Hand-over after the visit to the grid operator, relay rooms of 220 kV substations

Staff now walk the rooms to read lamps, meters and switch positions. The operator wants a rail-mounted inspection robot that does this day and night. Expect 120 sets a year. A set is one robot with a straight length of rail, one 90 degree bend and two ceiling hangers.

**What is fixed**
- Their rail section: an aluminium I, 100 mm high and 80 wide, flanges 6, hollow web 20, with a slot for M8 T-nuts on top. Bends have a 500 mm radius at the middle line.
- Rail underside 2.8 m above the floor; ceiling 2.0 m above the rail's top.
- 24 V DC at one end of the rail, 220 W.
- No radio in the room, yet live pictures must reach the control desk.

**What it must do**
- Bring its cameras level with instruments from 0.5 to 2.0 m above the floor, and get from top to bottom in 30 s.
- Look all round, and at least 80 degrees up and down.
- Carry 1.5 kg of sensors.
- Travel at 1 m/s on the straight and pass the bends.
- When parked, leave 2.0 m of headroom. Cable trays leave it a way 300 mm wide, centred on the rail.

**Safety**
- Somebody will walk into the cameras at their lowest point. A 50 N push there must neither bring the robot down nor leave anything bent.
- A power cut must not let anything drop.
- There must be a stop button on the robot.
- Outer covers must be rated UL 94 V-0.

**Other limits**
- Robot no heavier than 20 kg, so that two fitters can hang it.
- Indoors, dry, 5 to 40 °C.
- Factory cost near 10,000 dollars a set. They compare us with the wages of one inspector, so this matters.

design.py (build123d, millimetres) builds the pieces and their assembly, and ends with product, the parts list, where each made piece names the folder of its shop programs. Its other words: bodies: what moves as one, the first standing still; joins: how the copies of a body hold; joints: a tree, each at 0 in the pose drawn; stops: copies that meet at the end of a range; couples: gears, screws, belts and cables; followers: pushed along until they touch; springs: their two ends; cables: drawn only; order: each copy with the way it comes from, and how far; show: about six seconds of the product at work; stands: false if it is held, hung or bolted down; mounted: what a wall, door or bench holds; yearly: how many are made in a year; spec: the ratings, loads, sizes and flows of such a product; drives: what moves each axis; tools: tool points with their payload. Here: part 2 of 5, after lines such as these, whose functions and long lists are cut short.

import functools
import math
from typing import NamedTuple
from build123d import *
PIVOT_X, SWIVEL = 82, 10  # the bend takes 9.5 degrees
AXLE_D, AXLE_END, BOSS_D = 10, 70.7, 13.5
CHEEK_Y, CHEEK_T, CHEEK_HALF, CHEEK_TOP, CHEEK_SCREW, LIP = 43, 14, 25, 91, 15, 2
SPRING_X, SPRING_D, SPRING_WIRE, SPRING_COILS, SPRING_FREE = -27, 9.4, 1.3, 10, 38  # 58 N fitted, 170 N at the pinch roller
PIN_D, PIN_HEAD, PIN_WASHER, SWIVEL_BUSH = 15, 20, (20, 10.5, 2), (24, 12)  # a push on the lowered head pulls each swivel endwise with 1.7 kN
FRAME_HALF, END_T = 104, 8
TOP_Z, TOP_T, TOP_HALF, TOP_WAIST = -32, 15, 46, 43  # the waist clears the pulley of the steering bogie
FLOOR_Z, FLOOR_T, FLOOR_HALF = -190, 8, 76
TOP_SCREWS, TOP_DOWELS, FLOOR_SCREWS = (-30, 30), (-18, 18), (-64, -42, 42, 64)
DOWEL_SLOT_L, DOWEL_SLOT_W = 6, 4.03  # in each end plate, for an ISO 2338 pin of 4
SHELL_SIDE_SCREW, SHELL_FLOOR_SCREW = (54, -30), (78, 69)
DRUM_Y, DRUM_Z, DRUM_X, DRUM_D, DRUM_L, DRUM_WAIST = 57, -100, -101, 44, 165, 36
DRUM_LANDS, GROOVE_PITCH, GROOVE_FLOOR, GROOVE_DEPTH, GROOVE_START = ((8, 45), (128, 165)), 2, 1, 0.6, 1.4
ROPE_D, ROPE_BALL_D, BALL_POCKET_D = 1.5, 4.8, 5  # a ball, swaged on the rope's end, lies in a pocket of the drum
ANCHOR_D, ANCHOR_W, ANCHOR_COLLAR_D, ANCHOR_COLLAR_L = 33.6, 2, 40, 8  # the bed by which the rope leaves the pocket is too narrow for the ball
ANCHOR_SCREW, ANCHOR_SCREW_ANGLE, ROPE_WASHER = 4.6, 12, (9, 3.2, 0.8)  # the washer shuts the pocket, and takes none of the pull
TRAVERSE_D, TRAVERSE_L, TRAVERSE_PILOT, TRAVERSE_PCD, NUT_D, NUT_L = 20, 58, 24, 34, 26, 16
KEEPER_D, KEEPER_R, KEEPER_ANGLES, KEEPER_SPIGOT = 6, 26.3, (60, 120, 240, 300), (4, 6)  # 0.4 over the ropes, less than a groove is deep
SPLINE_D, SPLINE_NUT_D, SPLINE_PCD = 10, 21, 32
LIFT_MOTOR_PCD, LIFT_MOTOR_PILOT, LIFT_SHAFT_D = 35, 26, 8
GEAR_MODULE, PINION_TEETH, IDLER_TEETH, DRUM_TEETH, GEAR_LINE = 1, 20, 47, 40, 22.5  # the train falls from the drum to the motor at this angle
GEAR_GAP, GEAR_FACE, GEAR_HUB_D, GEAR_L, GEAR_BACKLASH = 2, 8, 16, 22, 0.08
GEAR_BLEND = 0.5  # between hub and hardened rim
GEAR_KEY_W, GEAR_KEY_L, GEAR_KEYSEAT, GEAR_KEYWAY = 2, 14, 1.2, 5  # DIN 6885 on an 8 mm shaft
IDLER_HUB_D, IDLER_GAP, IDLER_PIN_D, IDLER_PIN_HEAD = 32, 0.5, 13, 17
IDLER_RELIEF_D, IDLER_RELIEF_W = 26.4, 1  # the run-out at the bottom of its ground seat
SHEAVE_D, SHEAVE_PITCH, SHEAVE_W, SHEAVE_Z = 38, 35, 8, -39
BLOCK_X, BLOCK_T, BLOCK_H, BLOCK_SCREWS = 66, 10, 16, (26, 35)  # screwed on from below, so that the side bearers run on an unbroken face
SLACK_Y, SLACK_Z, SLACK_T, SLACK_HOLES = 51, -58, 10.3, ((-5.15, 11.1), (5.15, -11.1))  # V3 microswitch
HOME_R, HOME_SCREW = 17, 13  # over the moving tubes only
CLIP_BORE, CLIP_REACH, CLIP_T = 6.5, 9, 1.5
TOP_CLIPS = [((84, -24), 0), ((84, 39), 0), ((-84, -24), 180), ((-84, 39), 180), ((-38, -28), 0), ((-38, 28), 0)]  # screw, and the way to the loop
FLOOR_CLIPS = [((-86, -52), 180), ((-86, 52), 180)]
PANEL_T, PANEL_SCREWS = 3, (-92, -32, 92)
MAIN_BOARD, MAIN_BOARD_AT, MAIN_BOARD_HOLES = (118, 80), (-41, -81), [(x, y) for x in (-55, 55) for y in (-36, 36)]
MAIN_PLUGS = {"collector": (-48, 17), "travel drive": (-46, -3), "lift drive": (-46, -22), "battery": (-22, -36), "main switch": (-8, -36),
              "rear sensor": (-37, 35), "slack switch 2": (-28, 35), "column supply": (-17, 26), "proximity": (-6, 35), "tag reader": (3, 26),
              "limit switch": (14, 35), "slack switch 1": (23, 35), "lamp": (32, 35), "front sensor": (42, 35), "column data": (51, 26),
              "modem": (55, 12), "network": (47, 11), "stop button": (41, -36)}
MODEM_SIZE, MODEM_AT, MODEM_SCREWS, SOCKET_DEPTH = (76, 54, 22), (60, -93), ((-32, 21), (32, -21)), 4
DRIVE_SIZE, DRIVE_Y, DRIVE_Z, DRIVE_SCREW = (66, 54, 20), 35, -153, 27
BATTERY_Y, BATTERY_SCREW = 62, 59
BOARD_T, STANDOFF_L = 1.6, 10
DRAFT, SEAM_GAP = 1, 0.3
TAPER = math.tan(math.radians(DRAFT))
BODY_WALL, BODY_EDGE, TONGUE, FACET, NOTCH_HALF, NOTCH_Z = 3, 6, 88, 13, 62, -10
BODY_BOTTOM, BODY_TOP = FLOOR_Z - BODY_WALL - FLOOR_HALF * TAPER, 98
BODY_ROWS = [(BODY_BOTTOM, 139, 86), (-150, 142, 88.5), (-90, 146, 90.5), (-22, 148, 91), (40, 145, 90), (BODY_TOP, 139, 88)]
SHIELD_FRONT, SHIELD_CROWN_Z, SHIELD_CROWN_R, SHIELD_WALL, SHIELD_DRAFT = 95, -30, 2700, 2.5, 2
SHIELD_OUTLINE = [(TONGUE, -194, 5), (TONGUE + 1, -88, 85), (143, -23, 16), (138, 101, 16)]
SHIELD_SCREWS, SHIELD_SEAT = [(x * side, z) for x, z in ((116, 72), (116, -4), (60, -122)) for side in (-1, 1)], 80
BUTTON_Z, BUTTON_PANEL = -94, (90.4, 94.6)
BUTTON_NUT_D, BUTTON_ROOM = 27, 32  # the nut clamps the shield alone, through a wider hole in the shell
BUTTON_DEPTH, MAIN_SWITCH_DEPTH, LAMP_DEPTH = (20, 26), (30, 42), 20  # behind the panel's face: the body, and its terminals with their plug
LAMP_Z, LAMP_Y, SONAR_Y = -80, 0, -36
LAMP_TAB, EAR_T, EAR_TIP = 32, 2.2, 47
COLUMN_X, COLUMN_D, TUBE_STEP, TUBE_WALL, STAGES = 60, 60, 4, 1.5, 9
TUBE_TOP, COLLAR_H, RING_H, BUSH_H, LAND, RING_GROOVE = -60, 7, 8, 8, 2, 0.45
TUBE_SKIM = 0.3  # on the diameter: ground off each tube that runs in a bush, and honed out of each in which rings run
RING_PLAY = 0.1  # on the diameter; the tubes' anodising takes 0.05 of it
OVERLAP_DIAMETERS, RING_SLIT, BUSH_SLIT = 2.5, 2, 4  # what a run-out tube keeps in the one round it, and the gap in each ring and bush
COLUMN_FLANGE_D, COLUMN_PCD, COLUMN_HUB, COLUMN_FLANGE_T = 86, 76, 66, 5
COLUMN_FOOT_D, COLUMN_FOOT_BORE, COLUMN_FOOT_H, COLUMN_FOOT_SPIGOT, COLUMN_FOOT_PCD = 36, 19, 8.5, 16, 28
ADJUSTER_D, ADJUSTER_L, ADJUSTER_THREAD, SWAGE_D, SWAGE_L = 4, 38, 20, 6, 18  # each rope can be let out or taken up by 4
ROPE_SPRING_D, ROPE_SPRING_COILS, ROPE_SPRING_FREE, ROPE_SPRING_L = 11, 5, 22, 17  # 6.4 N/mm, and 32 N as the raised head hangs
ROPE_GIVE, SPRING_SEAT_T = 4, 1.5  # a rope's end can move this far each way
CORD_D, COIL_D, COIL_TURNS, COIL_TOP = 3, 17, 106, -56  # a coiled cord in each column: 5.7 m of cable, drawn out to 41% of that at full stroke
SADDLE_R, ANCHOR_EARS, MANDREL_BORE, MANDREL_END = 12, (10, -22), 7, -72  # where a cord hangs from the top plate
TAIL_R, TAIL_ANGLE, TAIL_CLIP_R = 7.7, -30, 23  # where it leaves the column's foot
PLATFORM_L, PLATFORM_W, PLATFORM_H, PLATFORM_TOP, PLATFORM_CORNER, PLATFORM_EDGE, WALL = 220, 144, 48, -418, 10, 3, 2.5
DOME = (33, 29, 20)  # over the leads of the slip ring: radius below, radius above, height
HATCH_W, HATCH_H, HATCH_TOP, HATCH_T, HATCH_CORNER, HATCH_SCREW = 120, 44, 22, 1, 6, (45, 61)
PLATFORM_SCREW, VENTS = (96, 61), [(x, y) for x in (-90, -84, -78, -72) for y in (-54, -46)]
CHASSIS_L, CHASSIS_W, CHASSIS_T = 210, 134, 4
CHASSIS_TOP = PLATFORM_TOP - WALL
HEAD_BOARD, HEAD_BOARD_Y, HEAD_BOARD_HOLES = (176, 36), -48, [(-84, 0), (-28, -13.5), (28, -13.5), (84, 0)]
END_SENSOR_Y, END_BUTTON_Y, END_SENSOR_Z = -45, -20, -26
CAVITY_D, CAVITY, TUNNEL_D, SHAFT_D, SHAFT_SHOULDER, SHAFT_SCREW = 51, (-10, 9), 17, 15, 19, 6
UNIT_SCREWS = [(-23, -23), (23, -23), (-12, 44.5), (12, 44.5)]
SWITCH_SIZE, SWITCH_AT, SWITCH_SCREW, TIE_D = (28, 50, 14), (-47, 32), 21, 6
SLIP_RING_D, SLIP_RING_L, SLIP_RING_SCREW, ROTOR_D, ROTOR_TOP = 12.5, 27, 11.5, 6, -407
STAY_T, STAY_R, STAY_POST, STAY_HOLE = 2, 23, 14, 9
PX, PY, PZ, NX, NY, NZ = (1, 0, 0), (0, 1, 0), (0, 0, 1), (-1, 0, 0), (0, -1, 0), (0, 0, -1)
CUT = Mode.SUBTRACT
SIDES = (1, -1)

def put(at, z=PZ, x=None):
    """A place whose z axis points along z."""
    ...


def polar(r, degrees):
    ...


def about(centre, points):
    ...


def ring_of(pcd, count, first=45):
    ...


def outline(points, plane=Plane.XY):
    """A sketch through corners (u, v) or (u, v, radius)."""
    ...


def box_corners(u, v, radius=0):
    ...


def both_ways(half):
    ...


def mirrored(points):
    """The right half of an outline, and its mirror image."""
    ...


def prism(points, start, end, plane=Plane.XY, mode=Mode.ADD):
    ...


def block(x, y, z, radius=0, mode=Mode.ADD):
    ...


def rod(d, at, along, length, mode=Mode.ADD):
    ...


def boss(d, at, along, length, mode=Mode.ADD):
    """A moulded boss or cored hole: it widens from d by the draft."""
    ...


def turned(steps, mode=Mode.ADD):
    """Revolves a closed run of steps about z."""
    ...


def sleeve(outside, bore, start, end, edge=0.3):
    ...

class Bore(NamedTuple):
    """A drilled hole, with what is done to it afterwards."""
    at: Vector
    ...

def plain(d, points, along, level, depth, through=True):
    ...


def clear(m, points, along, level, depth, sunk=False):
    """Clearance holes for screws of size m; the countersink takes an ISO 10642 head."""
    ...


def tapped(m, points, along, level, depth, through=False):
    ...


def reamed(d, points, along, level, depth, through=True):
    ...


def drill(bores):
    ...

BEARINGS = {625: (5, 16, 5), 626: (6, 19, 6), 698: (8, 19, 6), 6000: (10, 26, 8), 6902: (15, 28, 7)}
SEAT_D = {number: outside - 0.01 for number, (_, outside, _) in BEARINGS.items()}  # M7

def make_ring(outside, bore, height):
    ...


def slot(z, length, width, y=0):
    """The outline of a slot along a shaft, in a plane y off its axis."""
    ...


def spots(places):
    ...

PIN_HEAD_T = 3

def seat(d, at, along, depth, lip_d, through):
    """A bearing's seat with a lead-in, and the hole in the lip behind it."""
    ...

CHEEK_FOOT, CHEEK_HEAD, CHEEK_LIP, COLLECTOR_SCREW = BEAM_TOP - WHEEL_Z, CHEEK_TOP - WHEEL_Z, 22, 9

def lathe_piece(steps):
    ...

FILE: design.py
# ---------------------------------------------------------------- frame and winch

TOP_MID, FLOOR_TOP, FLOOR_MID, END_OUT = TOP_Z + TOP_T / 2, FLOOR_Z + FLOOR_T, FLOOR_Z + FLOOR_T / 2, FRAME_HALF + END_T
ENDS = ((NX, FRAME_HALF), (PX, -FRAME_HALF))
TOP_EDGE = [(FRAME_HALF, TOP_HALF), (32, TOP_HALF), (24, TOP_WAIST, 10), (-10, TOP_WAIST, 10), (-18, TOP_HALF), (-FRAME_HALF, TOP_HALF)]
TOP_OUTLINE = TOP_EDGE + [(x, -y, *radius) for x, y, *radius in reversed(TOP_EDGE)]
TOP_WINDOW = [(-28, -40, 6), (44, -34, 6), (44, 34, 6), (-28, 40, 6)]
SHEAVE_POCKETS = [box_corners((x - 6, x + 6), (SHEAVE_PITCH / 2 - 22, SHEAVE_PITCH / 2 + 22), 4.5) for x in both_ways(COLUMN_X)]
SHEAVE_POCKET_DEPTH = SHEAVE_Z + SHEAVE_D / 2 + 1 - TOP_Z  # its floor keeps the rope in the groove
HOME_SPOTS, ANCHOR_SPOTS = [(0, y) for y in both_ways(HOME_SCREW)], [(x, ANCHOR_EARS[1]) for x in both_ways(ANCHOR_EARS[0])]
TOP_FACE_HOLES = (tapped(4, [(side * (BLOCK_X + BLOCK_T / 2), y) for side in SIDES for y in BLOCK_SCREWS], PZ, 0, 10.2)
                  + tapped(3, about((HOME_R - COLUMN_X, 0), HOME_SPOTS) + [p for x in both_ways(COLUMN_X) for p in about((x, 0), ANCHOR_SPOTS)]
                           + [at for at, _ in TOP_CLIPS], PZ, 0, 7.5))
TOP_EDGE_HOLES = [b for along, x in ENDS for b in tapped(5, [(y, TOP_T / 2) for y in TOP_SCREWS], along, x, 13.5)
                  + reamed(4, [(y, TOP_T / 2) for y in TOP_DOWELS], along, x, 9, False)] + tapped(4, [(x, TOP_T / 2) for x in PANEL_SCREWS], PY, -TOP_HALF, 8.5)
PIVOT_LIP = 20


def make_top_plate():
    with BuildPart() as plate:
        prism(TOP_OUTLINE, 0, TOP_T)
        prism(TOP_WINDOW, 0, TOP_T, mode=CUT)
        for pocket in SHEAVE_POCKETS:
            prism(pocket, 0, SHEAVE_POCKET_DEPTH, mode=CUT)
        for x in both_ways(PIVOT_X):
            seat(SWIVEL_BUSH[0], (x, 0, 0), PZ, SWIVEL_BUSH[1], PIVOT_LIP, TOP_T)
        drill(TOP_FACE_HOLES + TOP_EDGE_HOLES)
    return plate.part


# The end plates are drawn in y and z of the robot.
END_OUTLINE = mirrored([(FLOOR_HALF, FLOOR_Z, 4), (FLOOR_HALF + 2, -160, 20), (FLOOR_HALF + 2, -80, 20), (60, TOP_Z + TOP_T - 1, 6)])
END_WINDOW, MOTOR_END_WINDOW = ([(-70, low, 6), (26, low, 6), (26, -70, 10), (56, -66, 6), (52, -42, 6), (-60, -42, 6), (-70, -76, 20)] for low in (-116, -104))
LOWER_WINDOW = box_corners((-10, 64), (-174, -138), 6)

# The hoist is all steel from brake to drum: a pinion, two idlers and the drum's gear, in one line.
GEAR_TRAIN, DRUM_SPOT = (DRUM_TEETH, IDLER_TEETH, IDLER_TEETH, PINION_TEETH), (DRUM_Y, DRUM_Z)
GEAR_CENTRES = [GEAR_MODULE * (a + b) / 2 for a, b in zip(GEAR_TRAIN, GEAR_TRAIN[1:])]
*IDLER_SPOTS, LIFT_MOTOR_SPOT = about(DRUM_SPOT, [polar(-sum(GEAR_CENTRES[:k]), GEAR_LINE) for k in (1, 2, 3)])
KEEPER_SPOTS = about(DRUM_SPOT, [polar(KEEPER_R, a) for a in KEEPER_ANGLES])
DOWEL_SLOT_SPOT, DOWEL_HOLE_SPOT = ((y, TOP_MID) for y in TOP_DOWELS)


def dowel_slot():
    """The dowel nearer the drum locates an end plate in a reamed hole; the other only clocks it, in this slot along the line of both."""
    with BuildSketch() as sketch:
        with Locations(DOWEL_SLOT_SPOT):
            SlotOverall(DOWEL_SLOT_L, DOWEL_SLOT_W)
    return sketch.sketch


def end_holes(along, level):
    """What both end plates have, seen from outside: screws to the top and floor plates, a dowel, rope keepers, and the shells' screws."""
    return (clear(5, [(y, TOP_MID) for y in TOP_SCREWS], along, level, END_T), clear(4, [(y, FLOOR_MID) for y in FLOOR_SCREWS], along, level, END_T),
            reamed(4, [DOWEL_HOLE_SPOT] + KEEPER_SPOTS, along, level, END_T)
            + tapped(4, [(y, SHELL_SIDE_SCREW[1]) for y in both_ways(SHELL_SIDE_SCREW[0])], along, level, END_T, True))


MOTOR_END, SCREW_END = end_holes(NZ, END_T), end_holes(PZ, 0)
LIFT_MOTOR_HOLES = clear(4, about(LIFT_MOTOR_SPOT, ring_of(LIFT_MOTOR_PCD, 4)), NZ, END_T, END_T, True)
IDLER_HOLES, LIFT_MOTOR_SEAT = reamed(IDLER_PIN_D, IDLER_SPOTS, NZ, END_T, END_T), LIFT_MOTOR_PILOT + 0.05
MOTOR_END_HOLES = sum(MOTOR_END, LIFT_MOTOR_HOLES + IDLER_HOLES)
DRIVE_SPOTS = [(y + u, DRIVE_Z) for y in both_ways(DRIVE_Y) for u in both_ways(DRIVE_SCREW)]
TRAVERSE_SPOTS = ring_of(TRAVERSE_PCD, 4)
SCREW_END_HOLES = sum(SCREW_END, reamed(TRAVERSE_PILOT, [DRUM_SPOT], PZ, 0, END_T) + tapped(4, about(DRUM_SPOT, TRAVERSE_SPOTS), PZ, 0, END_T, True)
                      + tapped(3, DRIVE_SPOTS, PZ, 0, END_T, True))
SPLINE_LIP = 15


def make_motor_end_plate():
    with BuildPart() as plate:
        prism(END_OUTLINE, 0, END_T)
        for window in (MOTOR_END_WINDOW, LOWER_WINDOW):
            prism(window, 0, END_T, mode=CUT)
        seat(SEAT_D[698], (*DRUM_SPOT, END_T), NZ, END_T - LIP, SPLINE_LIP, END_T)
        rod(LIFT_MOTOR_SEAT, (*LIFT_MOTOR_SPOT, 0), PZ, END_T, CUT)
        extrude(dowel_slot(), END_T, mode=CUT)
        drill(MOTOR_END_HOLES)
    return plate.part


def make_screw_end_plate():
    with BuildPart() as plate:
        prism(END_OUTLINE, 0, END_T)
        prism(END_WINDOW, 0, END_T, mode=CUT)
        extrude(dowel_slot(), END_T, mode=CUT)
        drill(SCREW_END_HOLES)
    return plate.part


FLOOR_SHELL_SPOTS = [(x, y) for y in both_ways(SHELL_FLOOR_SCREW[1]) for x in both_ways(SHELL_FLOOR_SCREW[0])]
FLOOR_HOLES = (tapped(5, [p for x in both_ways(COLUMN_X) for p in about((x, 0), ring_of(COLUMN_PCD, 4))], NZ, FLOOR_T, FLOOR_T, True)
               + tapped(4, FLOOR_SHELL_SPOTS + [(x, BATTERY_Y) for x in both_ways(BATTERY_SCREW)], NZ, FLOOR_T, FLOOR_T, True)
               + tapped(3, [at for at, _ in FLOOR_CLIPS], NZ, FLOOR_T, FLOOR_T, True)
               + [b for along, x in ENDS for b in tapped(4, [(y, FLOOR_T / 2) for y in FLOOR_SCREWS], along, x, 9.5)])


def make_floor_plate():
    with BuildPart() as plate:
        block(both_ways(FRAME_HALF), both_ways(FLOOR_HALF), (0, FLOOR_T), 2)
        prism(mirrored([(62, -68, 6), (62, -48, 6), (15, -44, 8), (15, 62, 8)]), 0, FLOOR_T, mode=CUT)
        with GridLocations(2 * COLUMN_X, 0, 2, 1):
            Hole((COLUMN_HUB + 0.4) / 2)
        drill(FLOOR_HOLES)
    return plate.part


BLOCK_SCREW_HOLES = clear(4, [(y, BLOCK_T / 2) for y in BLOCK_SCREWS], PY, TOP_Z - BLOCK_H, BLOCK_H)
BLOCK_HOLES = (tapped(6, [(SHEAVE_PITCH / 2, SHEAVE_Z)], NZ, BLOCK_T, BLOCK_T, True)
               + tapped(3, about((SLACK_Y, SLACK_Z), SLACK_HOLES), NZ, BLOCK_T, BLOCK_T, True) + BLOCK_SCREW_HOLES)


def make_sheave_block():
    with BuildPart() as part:
        prism([(10, TOP_Z), (61, TOP_Z), (61, -73.5, 3), (41, -73.5, 3), (41, TOP_Z - BLOCK_H, 2), (10, TOP_Z - BLOCK_H, 5)], 0, BLOCK_T)
        drill(BLOCK_HOLES)
    return part.part


SHEAVE_ROOT, SHEAVE_SEAT = SHEAVE_PITCH - ROPE_D, BEARINGS[626]
SHEAVE_STEPS = [(16, -SHEAVE_W / 2), (SHEAVE_D, -SHEAVE_W / 2, 0.4), (SHEAVE_D, -1), (SHEAVE_ROOT, -1), (SHEAVE_ROOT, 1), (SHEAVE_D, 1),
                (SHEAVE_D, SHEAVE_W / 2, 0.4), (SEAT_D[626], SHEAVE_W / 2, 0.4), (SEAT_D[626], -SHEAVE_SEAT[2] / 2), (16, -SHEAVE_SEAT[2] / 2)]


def make_sheave():
    return lathe_piece(SHEAVE_STEPS)


DRUM_BORE, DRUM_SCREW_ROOM, DRUM_SPLINE_ROOM = 20, 50, 29
LAND_STEPS = [[(ANCHOR_COLLAR_D, start - ANCHOR_W), (ANCHOR_D, start - ANCHOR_W), (ANCHOR_D, start), (DRUM_D, start), (DRUM_D, end)] for start, end in DRUM_LANDS]
WAIST_ENDS = (DRUM_LANDS[0][1], DRUM_LANDS[1][0] - ANCHOR_COLLAR_L)
DRUM_STEPS = [(NUT_D, 0, 0.5), (ANCHOR_COLLAR_D, 0, 0.5), *LAND_STEPS[0], *((DRUM_WAIST, z) for z in WAIST_ENDS), (ANCHOR_COLLAR_D, WAIST_ENDS[1]), *LAND_STEPS[1],
              (SPLINE_NUT_D + 0.02, DRUM_L, 0.5), (SPLINE_NUT_D + 0.02, DRUM_L - DRUM_SPLINE_ROOM),
              (DRUM_BORE, DRUM_L - DRUM_SPLINE_ROOM), (DRUM_BORE, DRUM_SCREW_ROOM), (NUT_D - 2, DRUM_SCREW_ROOM), (NUT_D - 2, NUT_L), (NUT_D, NUT_L)]
BALL_SPOTS = [((ANCHOR_D + ROPE_D) / 2, 0, start - ANCHOR_W / 2) for start, _ in DRUM_LANDS]
BALL_POCKETS = plain(BALL_POCKET_D, [at[1:] for at in BALL_SPOTS], NX, DRUM_D / 2, 5.8, False)  # the ball rests in the drill's cone, level with the rope
CLAMP_WAY = Vector(polar(1, ANCHOR_SCREW_ANGLE))
DRUM_CLAMPS = [b._replace(at=b.at + CLAMP_WAY * ANCHOR_COLLAR_D / 2, along=-CLAMP_WAY) for (start, _), bore in zip(DRUM_LANDS, (NUT_D, DRUM_BORE))
               for b in tapped(3, [(0, start - ANCHOR_SCREW)], NX, 0, (ANCHOR_COLLAR_D - bore) / 2 + 0.3, True)]
DRUM_HOLES = BALL_POCKETS + DRUM_CLAMPS + tapped(4, ring_of(SPLINE_PCD, 4), NZ, DRUM_L, 11.5)
GROOVE_FLANK = math.tan(math.radians(30))


def groove(root, top, floor, flank, pitch, first, turns, left=False):
    """A helical groove as single turns, its middle at z = first on the x axis."""
    half = floor / 2 + (top - root) * flank
    section = Face(Wire.make_polygon([(root, 0, -floor / 2), (top, 0, -half), (top, 0, half), (root, 0, floor / 2)]))
    one = Solid.sweep(section, Wire([Edge.make_helix(pitch, pitch, root, lefthand=left)]), is_frenet=True)
    return [Pos(0, 0, first + k * pitch) * one for k in range(turns)]


def make_drum():
    """Paying out, it turns about -x and moves along +x, so its grooves and its screw are left-handed."""
    with BuildPart() as drum:
        turned(DRUM_STEPS)
        drill(DRUM_HOLES)
        for start, end in DRUM_LANDS:
            for turn in groove(DRUM_D / 2 - GROOVE_DEPTH, DRUM_D / 2 + 0.1, GROOVE_FLOOR, GROOVE_FLANK, GROOVE_PITCH, start - GROOVE_START,
                               (end - start) // GROOVE_PITCH + 2, left=True):
                add(turn, mode=CUT, clean=False)
    return drum.part


def make_rope_ball():
    with BuildPart() as ball:
        Sphere(ROPE_BALL_D / 2)
        Hole(ROPE_D / 2)
    return ball.part


KEEPER_HALF = FRAME_HALF - 0.1
KEEPER_END = [(KEEPER_D, KEEPER_HALF), (KEEPER_SPIGOT[0] - 0.04, KEEPER_HALF), (KEEPER_SPIGOT[0] - 0.04, KEEPER_HALF + KEEPER_SPIGOT[1], 0.5),
              (0, KEEPER_HALF + KEEPER_SPIGOT[1])]
KEEPER_STEPS = [*((d, -z, *edge) for d, z, *edge in reversed(KEEPER_END)), *KEEPER_END]


def make_rope_keeper():
    """One of four bars along the drum, which keep a slack rope in its groove."""
    return lathe_piece(KEEPER_STEPS)


TRAVERSE_FLANGE_T, TRAVERSE_RELIEF = 4, END_T + 4
TRAVERSE_SEAT = BEARINGS[698][2] - TRAVERSE_FLANGE_T
TRAVERSE_STEPS = [(SEAT_D[698], -TRAVERSE_FLANGE_T, 0.4), (42, -TRAVERSE_FLANGE_T, 0.4), (42, 0), (TRAVERSE_PILOT - 0.03, 0),
                  (TRAVERSE_PILOT - 0.03, END_T, 0.5), (17.2, END_T),
                  (17.2, TRAVERSE_RELIEF), (TRAVERSE_D, TRAVERSE_RELIEF), (TRAVERSE_D, TRAVERSE_L, 1.3), (13, TRAVERSE_L), (13, TRAVERSE_SEAT),
                  (SEAT_D[698], TRAVERSE_SEAT)]
TRAVERSE_HOLES = clear(4, TRAVERSE_SPOTS, PZ, -TRAVERSE_FLANGE_T, TRAVERSE_FLANGE_T)
TRAVERSE_NUT = sleeve(NUT_D + 0.05, TRAVERSE_D, 0, NUT_L, 0.5)


def make_traverse_screw():
    """A fixed hollow screw, M20 x 2 left-hand, whose lead is the pitch of the drum's grooves; it carries one bearing of the spline."""
    with BuildPart() as screw:
        turned(TRAVERSE_STEPS)
        drill(TRAVERSE_HOLES)
    return screw.part

def make_traverse_nut():
    return lathe_piece(TRAVERSE_NUT)


SPLINE_START, SPLINE_SHOULDERS, SPLINE_END = -END_OUT - TRAVERSE_FLANGE_T + 0.2, (TRAVERSE_SEAT - END_OUT, FRAME_HALF + LIP), END_OUT + GEAR_L
SPLINE_HOLE = tapped(4, [(0, 0)], PZ, SPLINE_START, 10.5)
SPLINE_FLANGE_HOLES = clear(4, ring_of(SPLINE_PCD, 4), NZ, 6, 6)


def gear_keyseat(start, mode):
    """For the key of a gear that begins at z = start."""
    extrude(slot(start + GEAR_L / 2, GEAR_KEY_L, GEAR_KEY_W, LIFT_SHAFT_D / 2 - GEAR_KEYSEAT), GEAR_KEY_W, dir=PY, mode=mode)


def make_gear_key():
    with BuildPart() as key:
        gear_keyseat(0, Mode.ADD)
    return key.part


def make_spline_shaft():
    with BuildPart() as shaft:
        low, high = SPLINE_SHOULDERS
        d = LIFT_SHAFT_D
        turned([(0, SPLINE_START), (d, SPLINE_START, 0.4), (d, low), (SPLINE_D, low), (SPLINE_D, high), (d, high), (d, SPLINE_END, 0.4), (0, SPLINE_END)])
        for y in both_ways(SPLINE_D / 2):
            rod(1.8, (0, y, low), PZ, high - low, CUT)
        gear_keyseat(END_OUT, CUT)
        drill(SPLINE_HOLE)
    return shaft.part


def make_spline_nut():
    with BuildPart() as nut:
        turned([(SPLINE_D + 0.1, -27), (SPLINE_NUT_D, -27, 0.5), (SPLINE_NUT_D, 0), (42, 0), (42, 6, 0.4), (SPLINE_D + 0.1, 6)])
        for y in both_ways(SPLINE_D / 2):
            rod(1.7, (0, y, -27), PZ, 33)
        drill(SPLINE_FLANGE_HOLES)
    return nut.part


PRESSURE_ANGLE = math.radians(20)


def half_gap(module, teeth, backlash, r):
    """Half the angle of an involute tooth gap at radius r, in radians."""
    pitch_r, involute = module * teeth / 2, lambda a: math.tan(a) - a
    at_r = math.acos(min(1, pitch_r * math.cos(PRESSURE_ANGLE) / r))
    return (math.pi * module / 2 + backlash) / (2 * pitch_r) - involute(PRESSURE_ANGLE) + involute(at_r)


def spur_teeth(teeth, start):
    """Cuts the gaps of a spur gear, leaving a tooth on the x axis."""
    pitch_r = GEAR_MODULE * teeth / 2
    root, tip = pitch_r - 1.25 * GEAR_MODULE, pitch_r + 1.15 * GEAR_MODULE
    foot = max(pitch_r * math.cos(PRESSURE_ANGLE), pitch_r - 0.8 * GEAR_MODULE)
    halves = [(root, 0.45 * GEAR_MODULE / root), *((r, half_gap(GEAR_MODULE, teeth, GEAR_BACKLASH, r)) for r in (foot, (foot + tip) / 2, tip))]
    left, right = ([polar(r, math.degrees(math.pi / teeth + side * half)) for r, half in halves] for side in SIDES)
    with BuildSketch(Plane.XY.offset(start)) as gap:
        with BuildLine():
            Polyline(left[1], left[0], right[0], right[1])
            ThreePointArc(*right[1:])
            Line(right[3], left[3])
            ThreePointArc(*left[:0:-1])
        make_face()
    cutter = Solid.extrude(gap.sketch.face(), (0, 0, GEAR_FACE))
    with PolarLocations(0, teeth):
        add(cutter, mode=CUT)


GEAR_BORE, GEAR_RIM = LIFT_SHAFT_D + 0.02, (GEAR_GAP, GEAR_GAP + GEAR_FACE)
GEAR_SET_HOLE = tapped(4, [(0, (GEAR_RIM[1] + GEAR_L) / 2)], PY, -GEAR_HUB_D / 2, (GEAR_HUB_D - LIFT_SHAFT_D) / 2 + 0.7, True)


def gear_steps(teeth):
    tip, (near, far) = GEAR_MODULE * (teeth + 2), GEAR_RIM
    return [(GEAR_BORE, 0, 0.3), (11, 0), (11, near, GEAR_BLEND), (tip, near), (tip, far), (GEAR_HUB_D, far, GEAR_BLEND), (GEAR_HUB_D, GEAR_L, 0.4),
            (GEAR_BORE, GEAR_L, 0.3)]


def keyed_gear(teeth):
    with BuildPart() as gear:
        turned(gear_steps(teeth))
        spur_teeth(teeth, GEAR_GAP)
        block(both_ways(GEAR_KEY_W / 2), (0, GEAR_KEYWAY), (0, GEAR_L), mode=CUT)
        drill(GEAR_SET_HOLE)
    return gear.part


def make_drum_gear():
    return keyed_gear(DRUM_TEETH)


def make_lift_pinion():
    return keyed_gear(PINION_TEETH)


# An idler and its pin are drawn from the outer face of the end plate.
IDLER_TIP, IDLER_END, IDLER_WASHER = GEAR_MODULE * (IDLER_TEETH + 2), GEAR_GAP + 2 * BEARINGS[6000][2], (15, 5.3, 1.2)
IDLER_STEPS = [(CHEEK_LIP, IDLER_GAP), (IDLER_HUB_D, IDLER_GAP), (IDLER_HUB_D, GEAR_GAP, GEAR_BLEND), *((IDLER_TIP, z) for z in GEAR_RIM),
               (IDLER_HUB_D, GEAR_RIM[1], GEAR_BLEND), (IDLER_HUB_D, IDLER_END, 0.4), (SEAT_D[6000], IDLER_END, 0.4), (SEAT_D[6000], GEAR_GAP + IDLER_RELIEF_W),
               (IDLER_RELIEF_D, GEAR_GAP + IDLER_RELIEF_W), (IDLER_RELIEF_D, GEAR_GAP), (CHEEK_LIP, GEAR_GAP)]
IDLER_PIN_END = IDLER_END - 0.3
IDLER_PIN_STEPS = [(0, -END_T - PIN_HEAD_T), (IDLER_PIN_HEAD, -END_T - PIN_HEAD_T, 0.4), (IDLER_PIN_HEAD, -END_T), (IDLER_PIN_D + 0.04, -END_T),
                   (IDLER_PIN_D + 0.04, GEAR_GAP, 0.3), (AXLE_D, GEAR_GAP), (AXLE_D, IDLER_PIN_END, 0.5), (0, IDLER_PIN_END)]
IDLER_PIN_HOLE = tapped(5, [(0, 0)], NZ, IDLER_PIN_END, 12)


def make_idler_gear():
    """Its lip lies between the end plate and two bearings, so it can leave the mesh neither way.
    The first bearing stands under the teeth: 900 N at the winch's peak, against a static rating of 1960."""
    with BuildPart() as gear:
        turned(IDLER_STEPS)
        spur_teeth(IDLER_TEETH, GEAR_GAP)
    return gear.part


def make_idler_pin():
    """Pressed through the end plate from inside, up to its head; a screw and washer clamp the inner rings to its shoulder."""
    with BuildPart() as pin:
        turned(IDLER_PIN_STEPS)
        drill(IDLER_PIN_HOLE)
    return pin.part


LIFT_FLANGE_HOLES = tapped(4, ring_of(LIFT_MOTOR_PCD, 4), NZ, 0, 9.5)


def make_lift_motor():
    """Planetary box, motor, brake and encoder."""
    with BuildPart() as motor:
        rod(LIFT_MOTOR_PILOT, (0, 0, 0), PZ, 2)
        rod(42, (0, 0, 0), NZ, 58)
        block(both_ways(20), both_ways(20), (-128, -58), 5)
        rod(38, (0, 0, -128), NZ, 44)
        rod(8.2, (0, 0, 2), NZ, 22, CUT)
        drill(LIFT_FLANGE_HOLES)
    return motor.part


def make_lift_output():
    with BuildPart() as shaft:
        turned([(0, -19.9), (LIFT_SHAFT_D, -19.9), (LIFT_SHAFT_D, END_T + GEAR_L, 0.4), (0, END_T + GEAR_L)])
        gear_keyseat(END_T, CUT)
    return shaft.part


def make_slack_switch():
    """The taut rope holds its lever 1 mm past the switching point, as drawn; a slack one lets it open."""
    roller = SHEAVE_PITCH + ROPE_D / 2 + 2.4 - SLACK_Y
    with BuildPart() as switch:
        block((-8, 8), (-14, 14), both_ways(SLACK_T / 2), 2)
        prism([(-7.5, 11), (-8.3, 11), (roller - 0.4, -10), (roller + 0.4, -10)], -2, 2)
        rod(4.8, (roller, -10, -2.4), PZ, 4.8)
        with Locations(*SLACK_HOLES):
            Hole(3.1 / 2)
    return switch.part


HOME_HOLES, ANCHOR_HOLES = (clear(3, points, PZ, -4, 4) for points in (HOME_SPOTS, ANCHOR_SPOTS))


def make_proximity_switch():
    with BuildPart() as switch:
        block((-9, 9), (-9, 9), (TUBE_TOP + 2 - TOP_Z, 0), 2)
        block((-4, 4), both_ways(HOME_SCREW + 3.5), (-4, 0), 2)
        drill(HOME_HOLES)
    return switch.part


CORD_PINCH = 0.4


def make_cable_anchor():
    """Drawn about the column's axis. The first turns of the cord sit on a hollow mandrel, which centres the coil round the rope.
    Its tail is laid in from the side, comes up over a saddle, and is clamped between that and the top plate."""
    tail, half, floor, low = -COIL_D / 2, CORD_D / 2 + 0.2, CORD_PINCH - CORD_D, TUBE_TOP + 2 - TOP_Z
    back, front, ear_x, ear_y = tail - 2 * SADDLE_R, -MANDREL_BORE / 2 + 0.5, *ANCHOR_EARS
    with BuildPart() as anchor:
        prism([(back, 0), (front, 0), (front, low), (back, low, 12)], -5, 5, Plane.YZ)
        block(both_ways(ear_x + 3.5), (ear_y - 4, ear_y + 4), (-4, 0), 2)
        prism([(back - 1, 1), (tail + half, 1), (tail + half, low - 1), (tail - half, low - 1), (tail - half, floor, SADDLE_R - half), (back - 1, floor)],
              -half, half, Plane.YZ, CUT)
        block((0, 6), (tail - half, tail + half), (low - 1, 1), mode=CUT)
        turned([(0, MANDREL_END - TOP_Z), (COIL_D - CORD_D, MANDREL_END - TOP_Z, 2), (COIL_D - CORD_D, low + 6), (0, low + 6)])
        rod(MANDREL_BORE, (0, 0, 0), NZ, TOP_Z - MANDREL_END, CUT)
        rod(SHEAVE_D + 3, (-COIL_D, SHEAVE_PITCH / 2, SHEAVE_Z - TOP_Z), PX, 2 * COIL_D, CUT)
        drill(ANCHOR_HOLES)
    return anchor.part


CABLE_CLIP_HOLE = clear(3, [(0, 0)], PZ, -CLIP_T, CLIP_T)


def clip_loop(bore):
    return Vector(CLIP_REACH, 0, -CLIP_T - bore / 2)


def p_clip(bore):
    with BuildPart() as clip:
        block((-4, CLIP_REACH), (-4, 4), (-CLIP_T, 0))
        rod(bore + 2 * CLIP_T - 0.2, clip_loop(bore) - (0, 4, 0), PY, 8)
        rod(bore - 0.1, clip_loop(bore) - (0, 4, 0), PY, 8, CUT)
        drill(CABLE_CLIP_HOLE)
    return clip.part


def make_cable_clip():
    return p_clip(CLIP_BORE)


def make_cord_clip():
    return p_clip(CORD_D)


# The electronics panel is drawn in x and z of the robot.
PANEL_HANG_HOLES = clear(4, [(x, TOP_MID) for x in PANEL_SCREWS], NZ, PANEL_T, PANEL_T)
PANEL_STANDOFFS = about(MAIN_BOARD_AT, MAIN_BOARD_HOLES)
PANEL_HOLES = PANEL_HANG_HOLES + plain(4.2, PANEL_STANDOFFS, NZ, PANEL_T, PANEL_T) + tapped(3, about(MODEM_AT, MODEM_SCREWS), NZ, PANEL_T, PANEL_T, True)


def make_electronics_panel():
    top, low, side = TOP_Z + TOP_T - 1, -124, FRAME_HALF - 1
    with BuildPart() as panel:
        block(both_ways(side), (low, top), (0, PANEL_T), 3)
        block((-84, 2), (-106, -56), (0, PANEL_T), 6, CUT)
        prism([(-86, -43, 5), (-23, -43, 5), (-23, -32, 5), (-39, -32, 2), (-39, -27, 2), (-86, -27, 5)], 0, PANEL_T, mode=CUT)  # cable ways
        block((50, 86), (-43, -27), (0, PANEL_T), 5, CUT)
        drill(PANEL_HOLES)
    return panel.part


def bare_board(size, holes, pegs=()):
    with BuildPart() as board:
        block(both_ways(size[0] / 2), both_ways(size[1] / 2), (0, BOARD_T))
        drill(plain(3.2, holes, PZ, 0, BOARD_T) + plain(3, pegs, PZ, 0, BOARD_T))
    return board.part


def make_main_board():
    return bare_board(MAIN_BOARD, MAIN_BOARD_HOLES, about(MAIN_PLUGS["collector"], [(-8, 3), (8, 3)]))  # pegs of a Mega-Fit header


SOCKET, SMALL_SOCKET = (11, 7), (9, 4.5)  # the small one takes a JST GH plug of 6 ways


def keyed_sockets(places, size):
    u, v = size[0] / 2, size[1] / 2
    for place in places:
        prism([(-u, -v), (u, -v), (u, v - 1.5), (u - 1.5, v), (-u, v)], -SOCKET_DEPTH, 0, Plane(place), CUT)


def module(size, screws, sockets, socket_size=SOCKET):
    """A boxed unit with holes right through it, and keyed sockets sunk in its faces."""
    with BuildPart() as unit:
        block(both_ways(size[0] / 2), both_ways(size[1] / 2), (0, size[2]), 2)
        keyed_sockets(sockets, socket_size)
        drill(clear(3, screws, NZ, size[2], size[2]))
    return unit.part


MODEM_SOCKETS = [put((u, MODEM_SIZE[1] / 2, 16), PY, PX) for u in (-20, -4)]  # supply, carrier and bus; Ethernet
DRIVE_SOCKETS = [put((u, DRIVE_SIZE[1] / 2, 10), PY, PX) for u in (-14, 14)]  # motor, supply and bus
SWITCH_SOCKETS = [Pos(0, v, SWITCH_SIZE[2]) for v in (-10, 0, 10)]  # two cameras; uplink and supply


def make_modem():
    return module(MODEM_SIZE, MODEM_SCREWS, MODEM_SOCKETS)


def make_servo_drive():
    return module(DRIVE_SIZE, [(u, 0) for u in both_ways(DRIVE_SCREW)], DRIVE_SOCKETS)


def make_ethernet_switch():
    return module(SWITCH_SIZE, [(0, v) for v in both_ways(SWITCH_SCREW)], SWITCH_SOCKETS, SMALL_SOCKET)


BATTERY_HOLES = clear(4, [(x, 0) for x in both_ways(BATTERY_SCREW)], NZ, 3, 3)


def make_battery():
    with BuildPart() as battery:
        block(both_ways(52), both_ways(16), (0, 40), 3)
        block(both_ways(BATTERY_SCREW + 6), both_ways(7), (0, 3), 3)
        drill(BATTERY_HOLES)
    return battery.part


# ---------------------------------------------------------------- body skin

PAST_SEAM, FAR = 20, 250


def off_seam(edges):
    return [e for e in edges if e.center().Y < PAST_SEAM - 1]


@functools.cache
def body_skin(inset):
    """The front half of the body, or the room inside it: flat in front, with a facet to each corner, and drafted from the seam."""
    sections = []
    for z, length, depth in BODY_ROWS:
        lean, corner = (z == BODY_TOP) - (z == BODY_BOTTOM), depth - FACET - 0.85 * inset
        half = [(TONGUE, inset - depth, 30 - inset), (length - inset, -corner, 10 - inset), (length - inset + (corner + PAST_SEAM) * TAPER, PAST_SEAM)]
        sections.append(outline(mirrored(half), Plane(Pos(0, 0, z - lean * inset) * Rot(lean * DRAFT, 0, 0))))
    with BuildPart() as skin:
        loft(sections)
        caps = skin.faces().sort_by(Axis.Z)
        fillet(off_seam(caps[0].edges() + caps[-1].edges()), BODY_EDGE - inset)
    return skin.part


@functools.cache
def on_end(y):
    """A place on the end face of the body, at the height of the lamp."""
    return put(*max(body_skin(0).find_intersection_points(Axis((0, y, LAMP_Z), PX)), key=lambda hit: hit[0].X))


def square_to(place, d, depth):
    return Bore(place.position, -place.z_axis.direction, d, depth)


EAR_X = END_OUT + 17 * TAPER  # it bears on the edge of the end plate
SHELL_FLOOR_HOLES = clear(4, FLOOR_SHELL_SPOTS[:2], PZ, BODY_BOTTOM + SHELL_FLOOR_SCREW[1] * TAPER, BODY_WALL + 0.1, True)
SHELL_SIDE_HOLES = [b for side in SIDES for b in clear(4, [(-SHELL_SIDE_SCREW[0], SHELL_SIDE_SCREW[1])], (-side, 0, 0), side * (EAR_X + EAR_T + 0.16),
                                                       EAR_T + 0.4)]
SHELL_SHIELD_HOLES = plain(3.2, SHIELD_SCREWS, NY, -SHIELD_SEAT, 3)
BUTTON_HOLE = plain(22.4, [(0, BUTTON_Z)], PY, -SHIELD_FRONT - 1, SHIELD_FRONT - BUTTON_PANEL[0] + 1)
SHELL_HOLES = [*SHELL_FLOOR_HOLES, *(b._replace(at=b.at - b.along * 36, d=8, depth=8) for b in SHELL_SIDE_HOLES), *SHELL_SIDE_HOLES,
               *plain(BUTTON_ROOM, [(0, BUTTON_Z)], PY, -BUTTON_PANEL[0] - 1, BODY_WALL + 2),
               *(square_to(on_end(y), 16.2, BODY_WALL + 0.1) for y in (LAMP_Y, SONAR_Y))]  # IEC 60947-5-1 panel holes


def behind_seam():
    """All that is not the front shell: the rear half, the way for the rail and the columns. A tab over the seam carries the lamp or the main switch."""
    with BuildPart() as behind:
        block(both_ways(FAR), (-SEAM_GAP / 2, FAR), both_ways(FAR))
        rod(LAMP_TAB, (END_OUT, LAMP_Y, LAMP_Z), PX, FAR, CUT)
        rod(LAMP_TAB + 2 * SEAM_GAP, (-END_OUT, -LAMP_Y, LAMP_Z), NX, FAR - END_OUT)
        prism([(0, NOTCH_Z - 3), (-NOTCH_HALF, NOTCH_Z, 6), (-NOTCH_HALF, FAR), (0, FAR)], -FAR, FAR, Plane.YZ)
        for x in both_ways(COLUMN_X):
            rod(COLUMN_D + 2, (x, 0, FLOOR_TOP), NZ, FAR + FLOOR_TOP)
    return behind.part


def moulded_body_shell():
    with BuildPart() as fittings:
        for x, z in SHIELD_SCREWS:
            boss(12, (x, -SHIELD_SEAT, z), NY, 14)
        for side in SIDES:  # ears that are screwed to the end plates
            ear = box_corners(sorted((side * EAR_X, side * (EAR_X + EAR_T))), (SHELL_SIDE_SCREW[1] - 8, SHELL_SIDE_SCREW[1] + 8))
            extrude(outline(ear, Plane.XZ.offset(EAR_TIP)), 45, taper=-DRAFT)
        add(body_skin(BODY_WALL / 2), mode=Mode.INTERSECT)
    with BuildPart() as shell:
        add(body_skin(0))
        add(body_skin(BODY_WALL), mode=CUT)
        add(behind_seam(), mode=CUT)
        add(fittings.part)
        for b in SHELL_SHIELD_HOLES:
            boss(7, b.at + b.along * b.depth, b.along, 15, CUT)
        drill(SHELL_SHIELD_HOLES)
    return shell.part


def drilled(moulding, bores):
    with BuildPart() as part:
        add(moulding)
        drill(bores)
    return part.part


def make_body_shell():
    """The front half. The rear half is the same piece turned round."""
    return drilled(moulded_body_shell(), SHELL_HOLES)


def shield_slab(inset):
    """All that lies behind the crowned face of the shield, within its outline."""
    with BuildPart() as slab:
        with BuildSketch(Plane.XZ.offset(SHIELD_SEAT - inset)):
            add(outline(mirrored(SHIELD_OUTLINE)))
            if inset:
                offset(amount=-inset)
        extrude(amount=20, taper=SHIELD_DRAFT)
        with BuildSketch(Plane.YZ):
            with BuildLine():
                crown = CenterArc((SHIELD_CROWN_R - SHIELD_FRONT, SHIELD_CROWN_Z), SHIELD_CROWN_R - inset, 175, 10)
                Polyline(crown @ 1, (0, (crown @ 1).Y), (0, (crown @ 0).Y), crown @ 0)
            make_face()
        extrude(amount=FAR, both=True, mode=Mode.INTERSECT)
        if not inset:
            fillet(slab.faces().filter_by(GeomType.CYLINDER).sort_by(SortBy.AREA)[-1].edges(), SHIELD_WALL - 0.5)
    return slab.part


def behind_shield():
    """The shell with a little play, which the rim of the shield follows."""
    with BuildPart() as behind:
        prism([(FAR, -FAR), (-SHIELD_SEAT - 4, -FAR), (-SHIELD_SEAT - 4, BODY_BOTTOM + 10), (-SHIELD_SEAT, BODY_BOTTOM + 14), (-SHIELD_SEAT, FAR), (FAR, FAR)],
              -FAR, FAR, Plane.YZ)
        add(body_skin(-0.2))
    return behind.part


def moulded_shield():
    with BuildPart() as shield:
        add(shield_slab(0))
        add(shield_slab(SHIELD_WALL), mode=CUT)
        add(behind_shield(), mode=CUT)
        boss(BUTTON_NUT_D + 1, (0, -BUTTON_PANEL[0], BUTTON_Z), NY, BUTTON_PANEL[1] - BUTTON_PANEL[0] - 1.5)
        rod(32, (0, 1.5 - BUTTON_PANEL[1], BUTTON_Z), NY, 1.5)
        for b in SHELL_SHIELD_HOLES:
            start = b.at + b.along * b.depth
            length = SHIELD_FRONT - (start.Z - SHIELD_CROWN_Z) ** 2 / (2 * SHIELD_CROWN_R) - SHIELD_WALL + start.Y
            boss(6, start, b.along, length + 1)
            rod(2.3, start, b.along, min(length, 8), CUT)
        inside = shield.faces().filter_by(GeomType.CYLINDER).sort_by(SortBy.AREA)[-2:].sort_by(Axis.Y)[-1]
        fillet(inside.edges(), 0.7)  # the roots of rim and bosses
    return shield.part


def make_shield():
    """The silver cover; it is screwed to the shell from inside."""
    return drilled(moulded_shield(), BUTTON_HOLE)


PLUG_SIZE = 10


def panel_fitting(thread_d, bezel, face, proud, behind, plug_end=0):
    """A bezel and a cap in front of the panel; behind it a threaded barrel, and the plug on its terminals."""
    with BuildPart() as fitting:
        turned([(0, -behind), (thread_d, -behind, 0.6), (thread_d, 0), (bezel, 0), (bezel, 1.6, 0.6), (face, 1.6), (face, proud, 0.4 * (proud - 1.6)),
                (0, proud)])
        if plug_end:
            block(both_ways(PLUG_SIZE / 2), both_ways(PLUG_SIZE / 2), (-plug_end, -behind), 1)
    return fitting.part


def make_stop_button():
    return panel_fitting(22, 30, 26, 5, *BUTTON_DEPTH)


def make_blanking_plug():
    """Shuts the button's hole in the rear shield, which lies over the drum, and in the rear half of the platform."""
    return panel_fitting(22, 30, 26, 2.4, 10)


def make_button_nut():
    with BuildPart() as nut:
        turned(sleeve(BUTTON_NUT_D, 22, 0, 4))
        for side in SIDES:  # notches for a tubular key
            block((side * (BUTTON_NUT_D / 2 - 1.2), side * BUTTON_NUT_D), both_ways(1.5), (0, 4), mode=CUT)
    return nut.part


def make_main_switch():
    return panel_fitting(16, 20, 15, 3, *MAIN_SWITCH_DEPTH)


def make_lamp():
    return panel_fitting(16, 20, 17, 6, LAMP_DEPTH)


def make_sonar():
    return panel_fitting(16, 20, 15, 2.4, LAMP_DEPTH)


# ---------------------------------------------------------------- columns

COLUMN_FOOT_TOP = CHASSIS_TOP + COLUMN_FOOT_H


def tube_d(k):
    """Tube 0 is the fixed one; each next tube slides in the one before."""
    return COLUMN_D - TUBE_STEP * k


def tube_outside(k):
    return tube_d(k) - TUBE_SKIM * (k > 0)


def tube_bore(k):
    """The last tube holds only the cord, and keeps its drawn bore."""
    return tube_d(k) - TUBE_SKIM * (k < STAGES) - 2 * TUBE_WALL


def tube_end(k):
    return COLUMN_FOOT_TOP + COLLAR_H * max(STAGES - 1 - k, 0)


def tube_length(k):
    return TUBE_TOP - tube_end(k)


def overlap(k):
    """The widest tubes bear the greatest moment, and keep the longest guide."""
    return OVERLAP_DIAMETERS * tube_d(k)


def drop(k):
    """How far tube k can go down in the tube round it before its lower ring lands on the bush."""
    return tube_length(k - 1) - overlap(k)


def ring_seats(k):
    """The undersides of a tube's two rings, below its top: the upper one guides, the lower one guides and lands."""
    return LAND + RING_H, overlap(k) - LAND - BUSH_H


def tube_steps(k):
    d, bore, top = tube_outside(k), tube_bore(k), tube_length(k)
    floor = d - 2 * RING_GROOVE
    rings = [step for z in (top - below for below in reversed(ring_seats(k))) for step in ((d, z), (floor, z), (floor, z + RING_H), (d, z + RING_H))] * (k > 0)
    bush = [(bore, LAND + BUSH_H), (bore + 2 * RING_GROOVE, LAND + BUSH_H), (bore + 2 * RING_GROOVE, LAND), (bore, LAND)] * (k < STAGES)
    return [(bore, 0, 0.4), (d, 0, 0.4), *rings, (d, top, 0.3), (bore, top, 0.3), *bush]


def ring_steps(k):
    """Springs into a groove near the top of tube k, and runs in the tube round it."""
    return sleeve(tube_bore(k - 1) - RING_PLAY, tube_outside(k) - 2 * RING_GROOVE, 0.05, RING_H - 0.05, 0.1)


def bush_steps(k):
    """Squeezed shut it passes the mouth of tube k, springs into the groove there, and guides the next tube."""
    return sleeve(tube_bore(k) + 2 * RING_GROOVE, tube_outside(k + 1) + RING_PLAY, 0.05, BUSH_H - 0.05, 0.1)


def slit_ring(steps, slit):
    """The slit lets it go on, and takes up what acetal grows with heat."""
    with BuildPart() as ring:
        turned(steps)
        block((0, COLUMN_D), both_ways(slit / 2), (0, BUSH_H), mode=CUT)
    return ring.part


def collar_steps(k):
    """Bonded to the end of tube k; going up, it picks up the tube round it."""
    bore = tube_outside(k) + 0.1
    return [(bore, 0), (tube_d(k - 1), 0, 1), (tube_d(k - 1), COLLAR_H), (bore, COLLAR_H, 0.3)]


def make_column_tube(k):
    return lathe_piece(tube_steps(k))


def make_guide_ring(k):
    return slit_ring(ring_steps(k), RING_SLIT)


def make_guide_bush(k):
    return slit_ring(bush_steps(k), BUSH_SLIT)


def make_stop_collar(k):
    return lathe_piece(collar_steps(k))


COLUMN_FLANGE_STEPS = [(COLUMN_D + 0.1, -3, 0.5), (COLUMN_HUB, -3, 0.5), (COLUMN_HUB, 0), (COLUMN_FLANGE_D, 0), (COLUMN_FLANGE_D, COLUMN_FLANGE_T, 0.5),
                       (COLUMN_HUB, COLUMN_FLANGE_T), (COLUMN_HUB, 22, 0.5), (COLUMN_D + 0.1, 22, 0.5)]
COLUMN_FLANGE_HOLES = clear(5, ring_of(COLUMN_PCD, 4), NZ, COLUMN_FLANGE_T, COLUMN_FLANGE_T)


def make_column_flange():
    with BuildPart() as flange:
        turned(COLUMN_FLANGE_STEPS)
        drill(COLUMN_FLANGE_HOLES)
    return flange.part


COLUMN_FOOT_L, COLUMN_FOOT_FIT = COLUMN_FOOT_H + COLUMN_FOOT_SPIGOT, tube_bore(STAGES) - 0.1
COLUMN_FOOT_STEPS = [(COLUMN_FOOT_BORE, 0, 0.5), (COLUMN_FOOT_D, 0, 0.5), (COLUMN_FOOT_D, COLUMN_FOOT_H), (COLUMN_FOOT_FIT, COLUMN_FOOT_H),
                     (COLUMN_FOOT_FIT, COLUMN_FOOT_L, 0.5), (COLUMN_FOOT_BORE, COLUMN_FOOT_L, 0.5)]
COLUMN_FOOT_SPOTS = ring_of(COLUMN_FOOT_PCD, 3, 30)
COLUMN_FOOT_HOLES = tapped(4, COLUMN_FOOT_SPOTS, PZ, 0, COLUMN_FOOT_H, True)


def make_column_foot():
    with BuildPart() as foot:
        turned(COLUMN_FOOT_STEPS)
        drill(COLUMN_FOOT_HOLES)
    return foot.part


ROPE_NUT_H, SEAT_SLEEVE_D, SEAT_SLEEVE_L, ADJUSTER_HOLE = 3.2, 7.6, ROPE_SPRING_L - ROPE_GIVE, ADJUSTER_D + 0.2
SPRING_SEAT_STEPS = [(ADJUSTER_HOLE, -SPRING_SEAT_T, 0.2), (ROPE_SPRING_D + 0.5, -SPRING_SEAT_T, 0.3), (ROPE_SPRING_D + 0.5, 0), (SEAT_SLEEVE_D, 0),
                     (SEAT_SLEEVE_D, SEAT_SLEEVE_L, 0.3), (ADJUSTER_HOLE, SEAT_SLEEVE_L, 0.2)]


def make_rope_adjuster():
    """A stud that is swaged on the rope and slides in the chassis; two nuts on it level the platform."""
    return lathe_piece([(0, -ADJUSTER_L), (ADJUSTER_D, -ADJUSTER_L, 0.5), (ADJUSTER_D, 0), (SWAGE_D, 0), (SWAGE_D, SWAGE_L, 1.2), (ROPE_D, SWAGE_L), (ROPE_D, 2), (0, 2)])


def make_rope_spring():
    """The platform stands on one at the end of each rope. They share its weight: 1 mm between the ropes' lengths shifts 3 N."""
    return make_ring(ROPE_SPRING_D, ROPE_SPRING_D - 2 * SPRING_WIRE, ROPE_SPRING_L)


def make_spring_seat():
    """Its sleeve meets the chassis before the spring is solid."""
    return lathe_piece(SPRING_SEAT_STEPS)


# ---------------------------------------------------------------- platform

COLUMNS = [Pos(COLUMN_X, 0), Rot(0, 0, 180) * Pos(COLUMN_X, 0)]
ENCODER_WINDOW = [(-12, -28, 2), (12, -28, 2), (12, 0), (-12, 0)]
ENCODER_ROOM = 34
CHASSIS_UNIT_HOLES = clear(4, UNIT_SCREWS, NZ, CHASSIS_T, CHASSIS_T, True)

CHASSIS_FOOT_HOLES = clear(4, spots(c * Pos(*p) for c in COLUMNS for p in COLUMN_FOOT_SPOTS), PZ, 0, CHASSIS_T, True)
CHASSIS_STANDOFFS = [(u, HEAD_BOARD_Y - v) for u, v in HEAD_BOARD_HOLES]
STAY_SPOTS, TAILS = [(STAY_R, 0), (0, STAY_R)], [column * Rot(0, 0, TAIL_ANGLE) for column in COLUMNS]
TAIL_CLIPS = [tail * Pos(TAIL_CLIP_R, -CLIP_REACH) * Rot(0, 0, 90) for tail in TAILS]
CHASSIS_HOLES = (CHASSIS_UNIT_HOLES + CHASSIS_FOOT_HOLES + plain(ADJUSTER_HOLE, spots(COLUMNS), NZ, CHASSIS_T, CHASSIS_T)
                 + plain(4.2, CHASSIS_STANDOFFS + STAY_SPOTS, NZ, CHASSIS_T, CHASSIS_T)
                 + tapped(3, [(u * x, v * y) for x, y in (HATCH_SCREW, PLATFORM_SCREW) for u in SIDES for v in SIDES] + spots(TAIL_CLIPS), NZ, CHASSIS_T, CHASSIS_T, True))


def make_chassis():
    with BuildPart() as chassis:
        block(both_ways(CHASSIS_L / 2), both_ways(CHASSIS_W / 2), (0, CHASSIS_T), 6)
        Hole(ENCODER_ROOM / 2)
        prism(ENCODER_WINDOW, 0, CHASSIS_T, mode=CUT)
        block((-41, 0), (-7, 7), (0, CHASSIS_T), 3, CUT)  # cable way over the gear unit
        for tail in TAILS:  # passes a cord with its plug
            extrude(outline(box_corners((TAIL_R - 2, TAIL_R + 8), both_ways(4), 2), Plane(tail)), CHASSIS_T, mode=CUT)
        for side in SIDES:
            block((side * 24, side * 96), (30, 52), (0, CHASSIS_T), 5, CUT)
        drill(CHASSIS_HOLES)
    return chassis.part


STAY_HOLES = clear(3, STAY_SPOTS, NZ, STAY_T, STAY_T)


def make_stay_plate():
    """Holds the slip ring's rotor against turning."""
    with BuildPart() as stay:
        with BuildSketch():
            Circle(STAY_HOLE / 2 + 3.5)
            for x, y in STAY_SPOTS:
                SlotCenterPoint((x / 2, y / 2), (x, y), 8)
            Circle(STAY_HOLE / 2, mode=CUT)
        extrude(amount=STAY_T)
        drill(STAY_HOLES)
    return stay.part


def make_stay_bush():
    bore, seat_d = ROTOR_D - 0.3, STAY_HOLE + 0.4
    return lathe_piece([(bore, -0.5, 0.3), (seat_d, -0.5, 0.3), (seat_d, STAY_T), (STAY_HOLE + 2, STAY_T), (STAY_HOLE + 2, STAY_T + 1), (bore, STAY_T + 1, 0.3)])


def half_box(half, low, high, depth, corner, edge):
    """The front half of a box of these sizes at the seam, with its draft, its upright edges and its rims rounded."""
    with BuildPart() as part:
        grown = PAST_SEAM * TAPER
        extrude(outline(box_corners(both_ways(half + grown), (low - grown, high + grown)), Plane.XZ.offset(-PAST_SEAM)), depth + PAST_SEAM, taper=DRAFT)
        fillet(part.faces().sort_by(Axis.Y)[0].edges().filter_by(Axis.Z), corner)
        caps = part.faces().sort_by(Axis.Z)
        fillet(off_seam(caps[0].edges() + caps[-1].edges()), edge)
    return part.part


def roof(y):
    """The height of the platform's top: it rests on the edge of the chassis, and rises toward the seam."""
    return (CHASSIS_W / 2 + y) * TAPER


HATCH_SPOTS = [(x, -HATCH_SCREW[1]) for x in both_ways(HATCH_SCREW[0])]
PLATFORM_SCREW_HOLES = clear(3, [(x, -PLATFORM_SCREW[1]) for x in both_ways(PLATFORM_SCREW[0])], NZ, roof(2 - PLATFORM_SCREW[1]), WALL + 0.1)
END_SENSOR_SEAT, END_BUTTON_SEAT = (Pos(WALL - PLATFORM_L / 2 - 0.5 - y * TAPER, y, END_SENSOR_Z) * Rot(0, 0, DRAFT) * put((0, 0, 0), PX, PY)
                                    for y in (END_SENSOR_Y, END_BUTTON_Y))
END_BUTTON = END_BUTTON_SEAT * Pos(0, 0, -WALL) * Rot(180, 0, 0)  # on the outer face
PLATFORM_SHELL_HOLES = (PLATFORM_SCREW_HOLES + [square_to(END_SENSOR_SEAT * Pos(0, 0, -WALL) * Rot(180, 0, 0), 7, WALL),
                                                square_to(END_BUTTON, 22.4, WALL + 0.1)]
                        + clear(3, HATCH_SPOTS, NZ, roof(2 - HATCH_SCREW[1]), WALL + 0.1)
                        + plain(3, VENTS, PZ, -PLATFORM_H, WALL + 1))  # air for the climate sensor
HATCH_HOLES = clear(3, HATCH_SPOTS, NZ, roof(2 - HATCH_SCREW[1]) + HATCH_T, HATCH_T + 0.1)


def platform_skin(inset):
    with BuildPart() as skin:
        add(half_box(PLATFORM_L / 2 + 0.5 - inset, inset - PLATFORM_H, roof(0) - inset, PLATFORM_W / 2 - inset, PLATFORM_CORNER - inset, PLATFORM_EDGE - inset))
        turned([(0, -WALL - 1), (2 * (DOME[0] - inset), -WALL - 1), (2 * (DOME[0] - inset), 1 - 0.45 * inset), (2 * (DOME[1] - inset), DOME[2] - inset),
                (0, DOME[2] + 3 - inset)])
    return skin.part


def behind_platform():
    with BuildPart() as behind:
        block(both_ways(FAR), (-SEAM_GAP / 2, FAR), both_ways(FAR))
        for x in both_ways(COLUMN_X):
            rod(COLUMN_FOOT_D + 1, (x, 0, -2 * WALL), PZ, FAR)
        rod(SHAFT_SHOULDER + 1, (0, 0, 2 * WALL - PLATFORM_H), NZ, FAR - PLATFORM_H)
    return behind.part


def moulded_platform_shell():
    with BuildPart() as shell:
        add(platform_skin(0))
        add(platform_skin(WALL), mode=CUT)
        add(behind_platform(), mode=CUT)
        opening = outline(box_corners(both_ways(HATCH_W / 2 - 10), (10 - PLATFORM_H, -14), 4), Plane.XZ.offset(PLATFORM_W / 2 - WALL))  # to the head board's plugs
        extrude(opening, WALL, mode=CUT)
    return shell.part


def make_platform_shell():
    """The front half, its top at z = 0. The rear half is the same piece turned round."""
    return drilled(moulded_platform_shell(), PLATFORM_SHELL_HOLES)


def make_hatch():
    """The silver plate over the service opening, folded over the top edge of the platform."""
    front, back = -PLATFORM_W / 2, HATCH_TOP - PLATFORM_W / 2
    with BuildPart() as hatch:
        prism([(back, roof(back)), (front, roof(front), PLATFORM_EDGE), (front, -HATCH_H), (front - HATCH_T, -HATCH_H),
               (front - HATCH_T, roof(front - HATCH_T) + HATCH_T, PLATFORM_EDGE + HATCH_T), (back, roof(back) + HATCH_T)], *both_ways(HATCH_W / 2), Plane.YZ)
        prism(mirrored([(HATCH_W / 2, -HATCH_H, HATCH_CORNER), (HATCH_W / 2, 2 * HATCH_T)]), 0, PLATFORM_W, Plane.XZ, Mode.INTERSECT)
        drill(HATCH_HOLES)
    return hatch.part
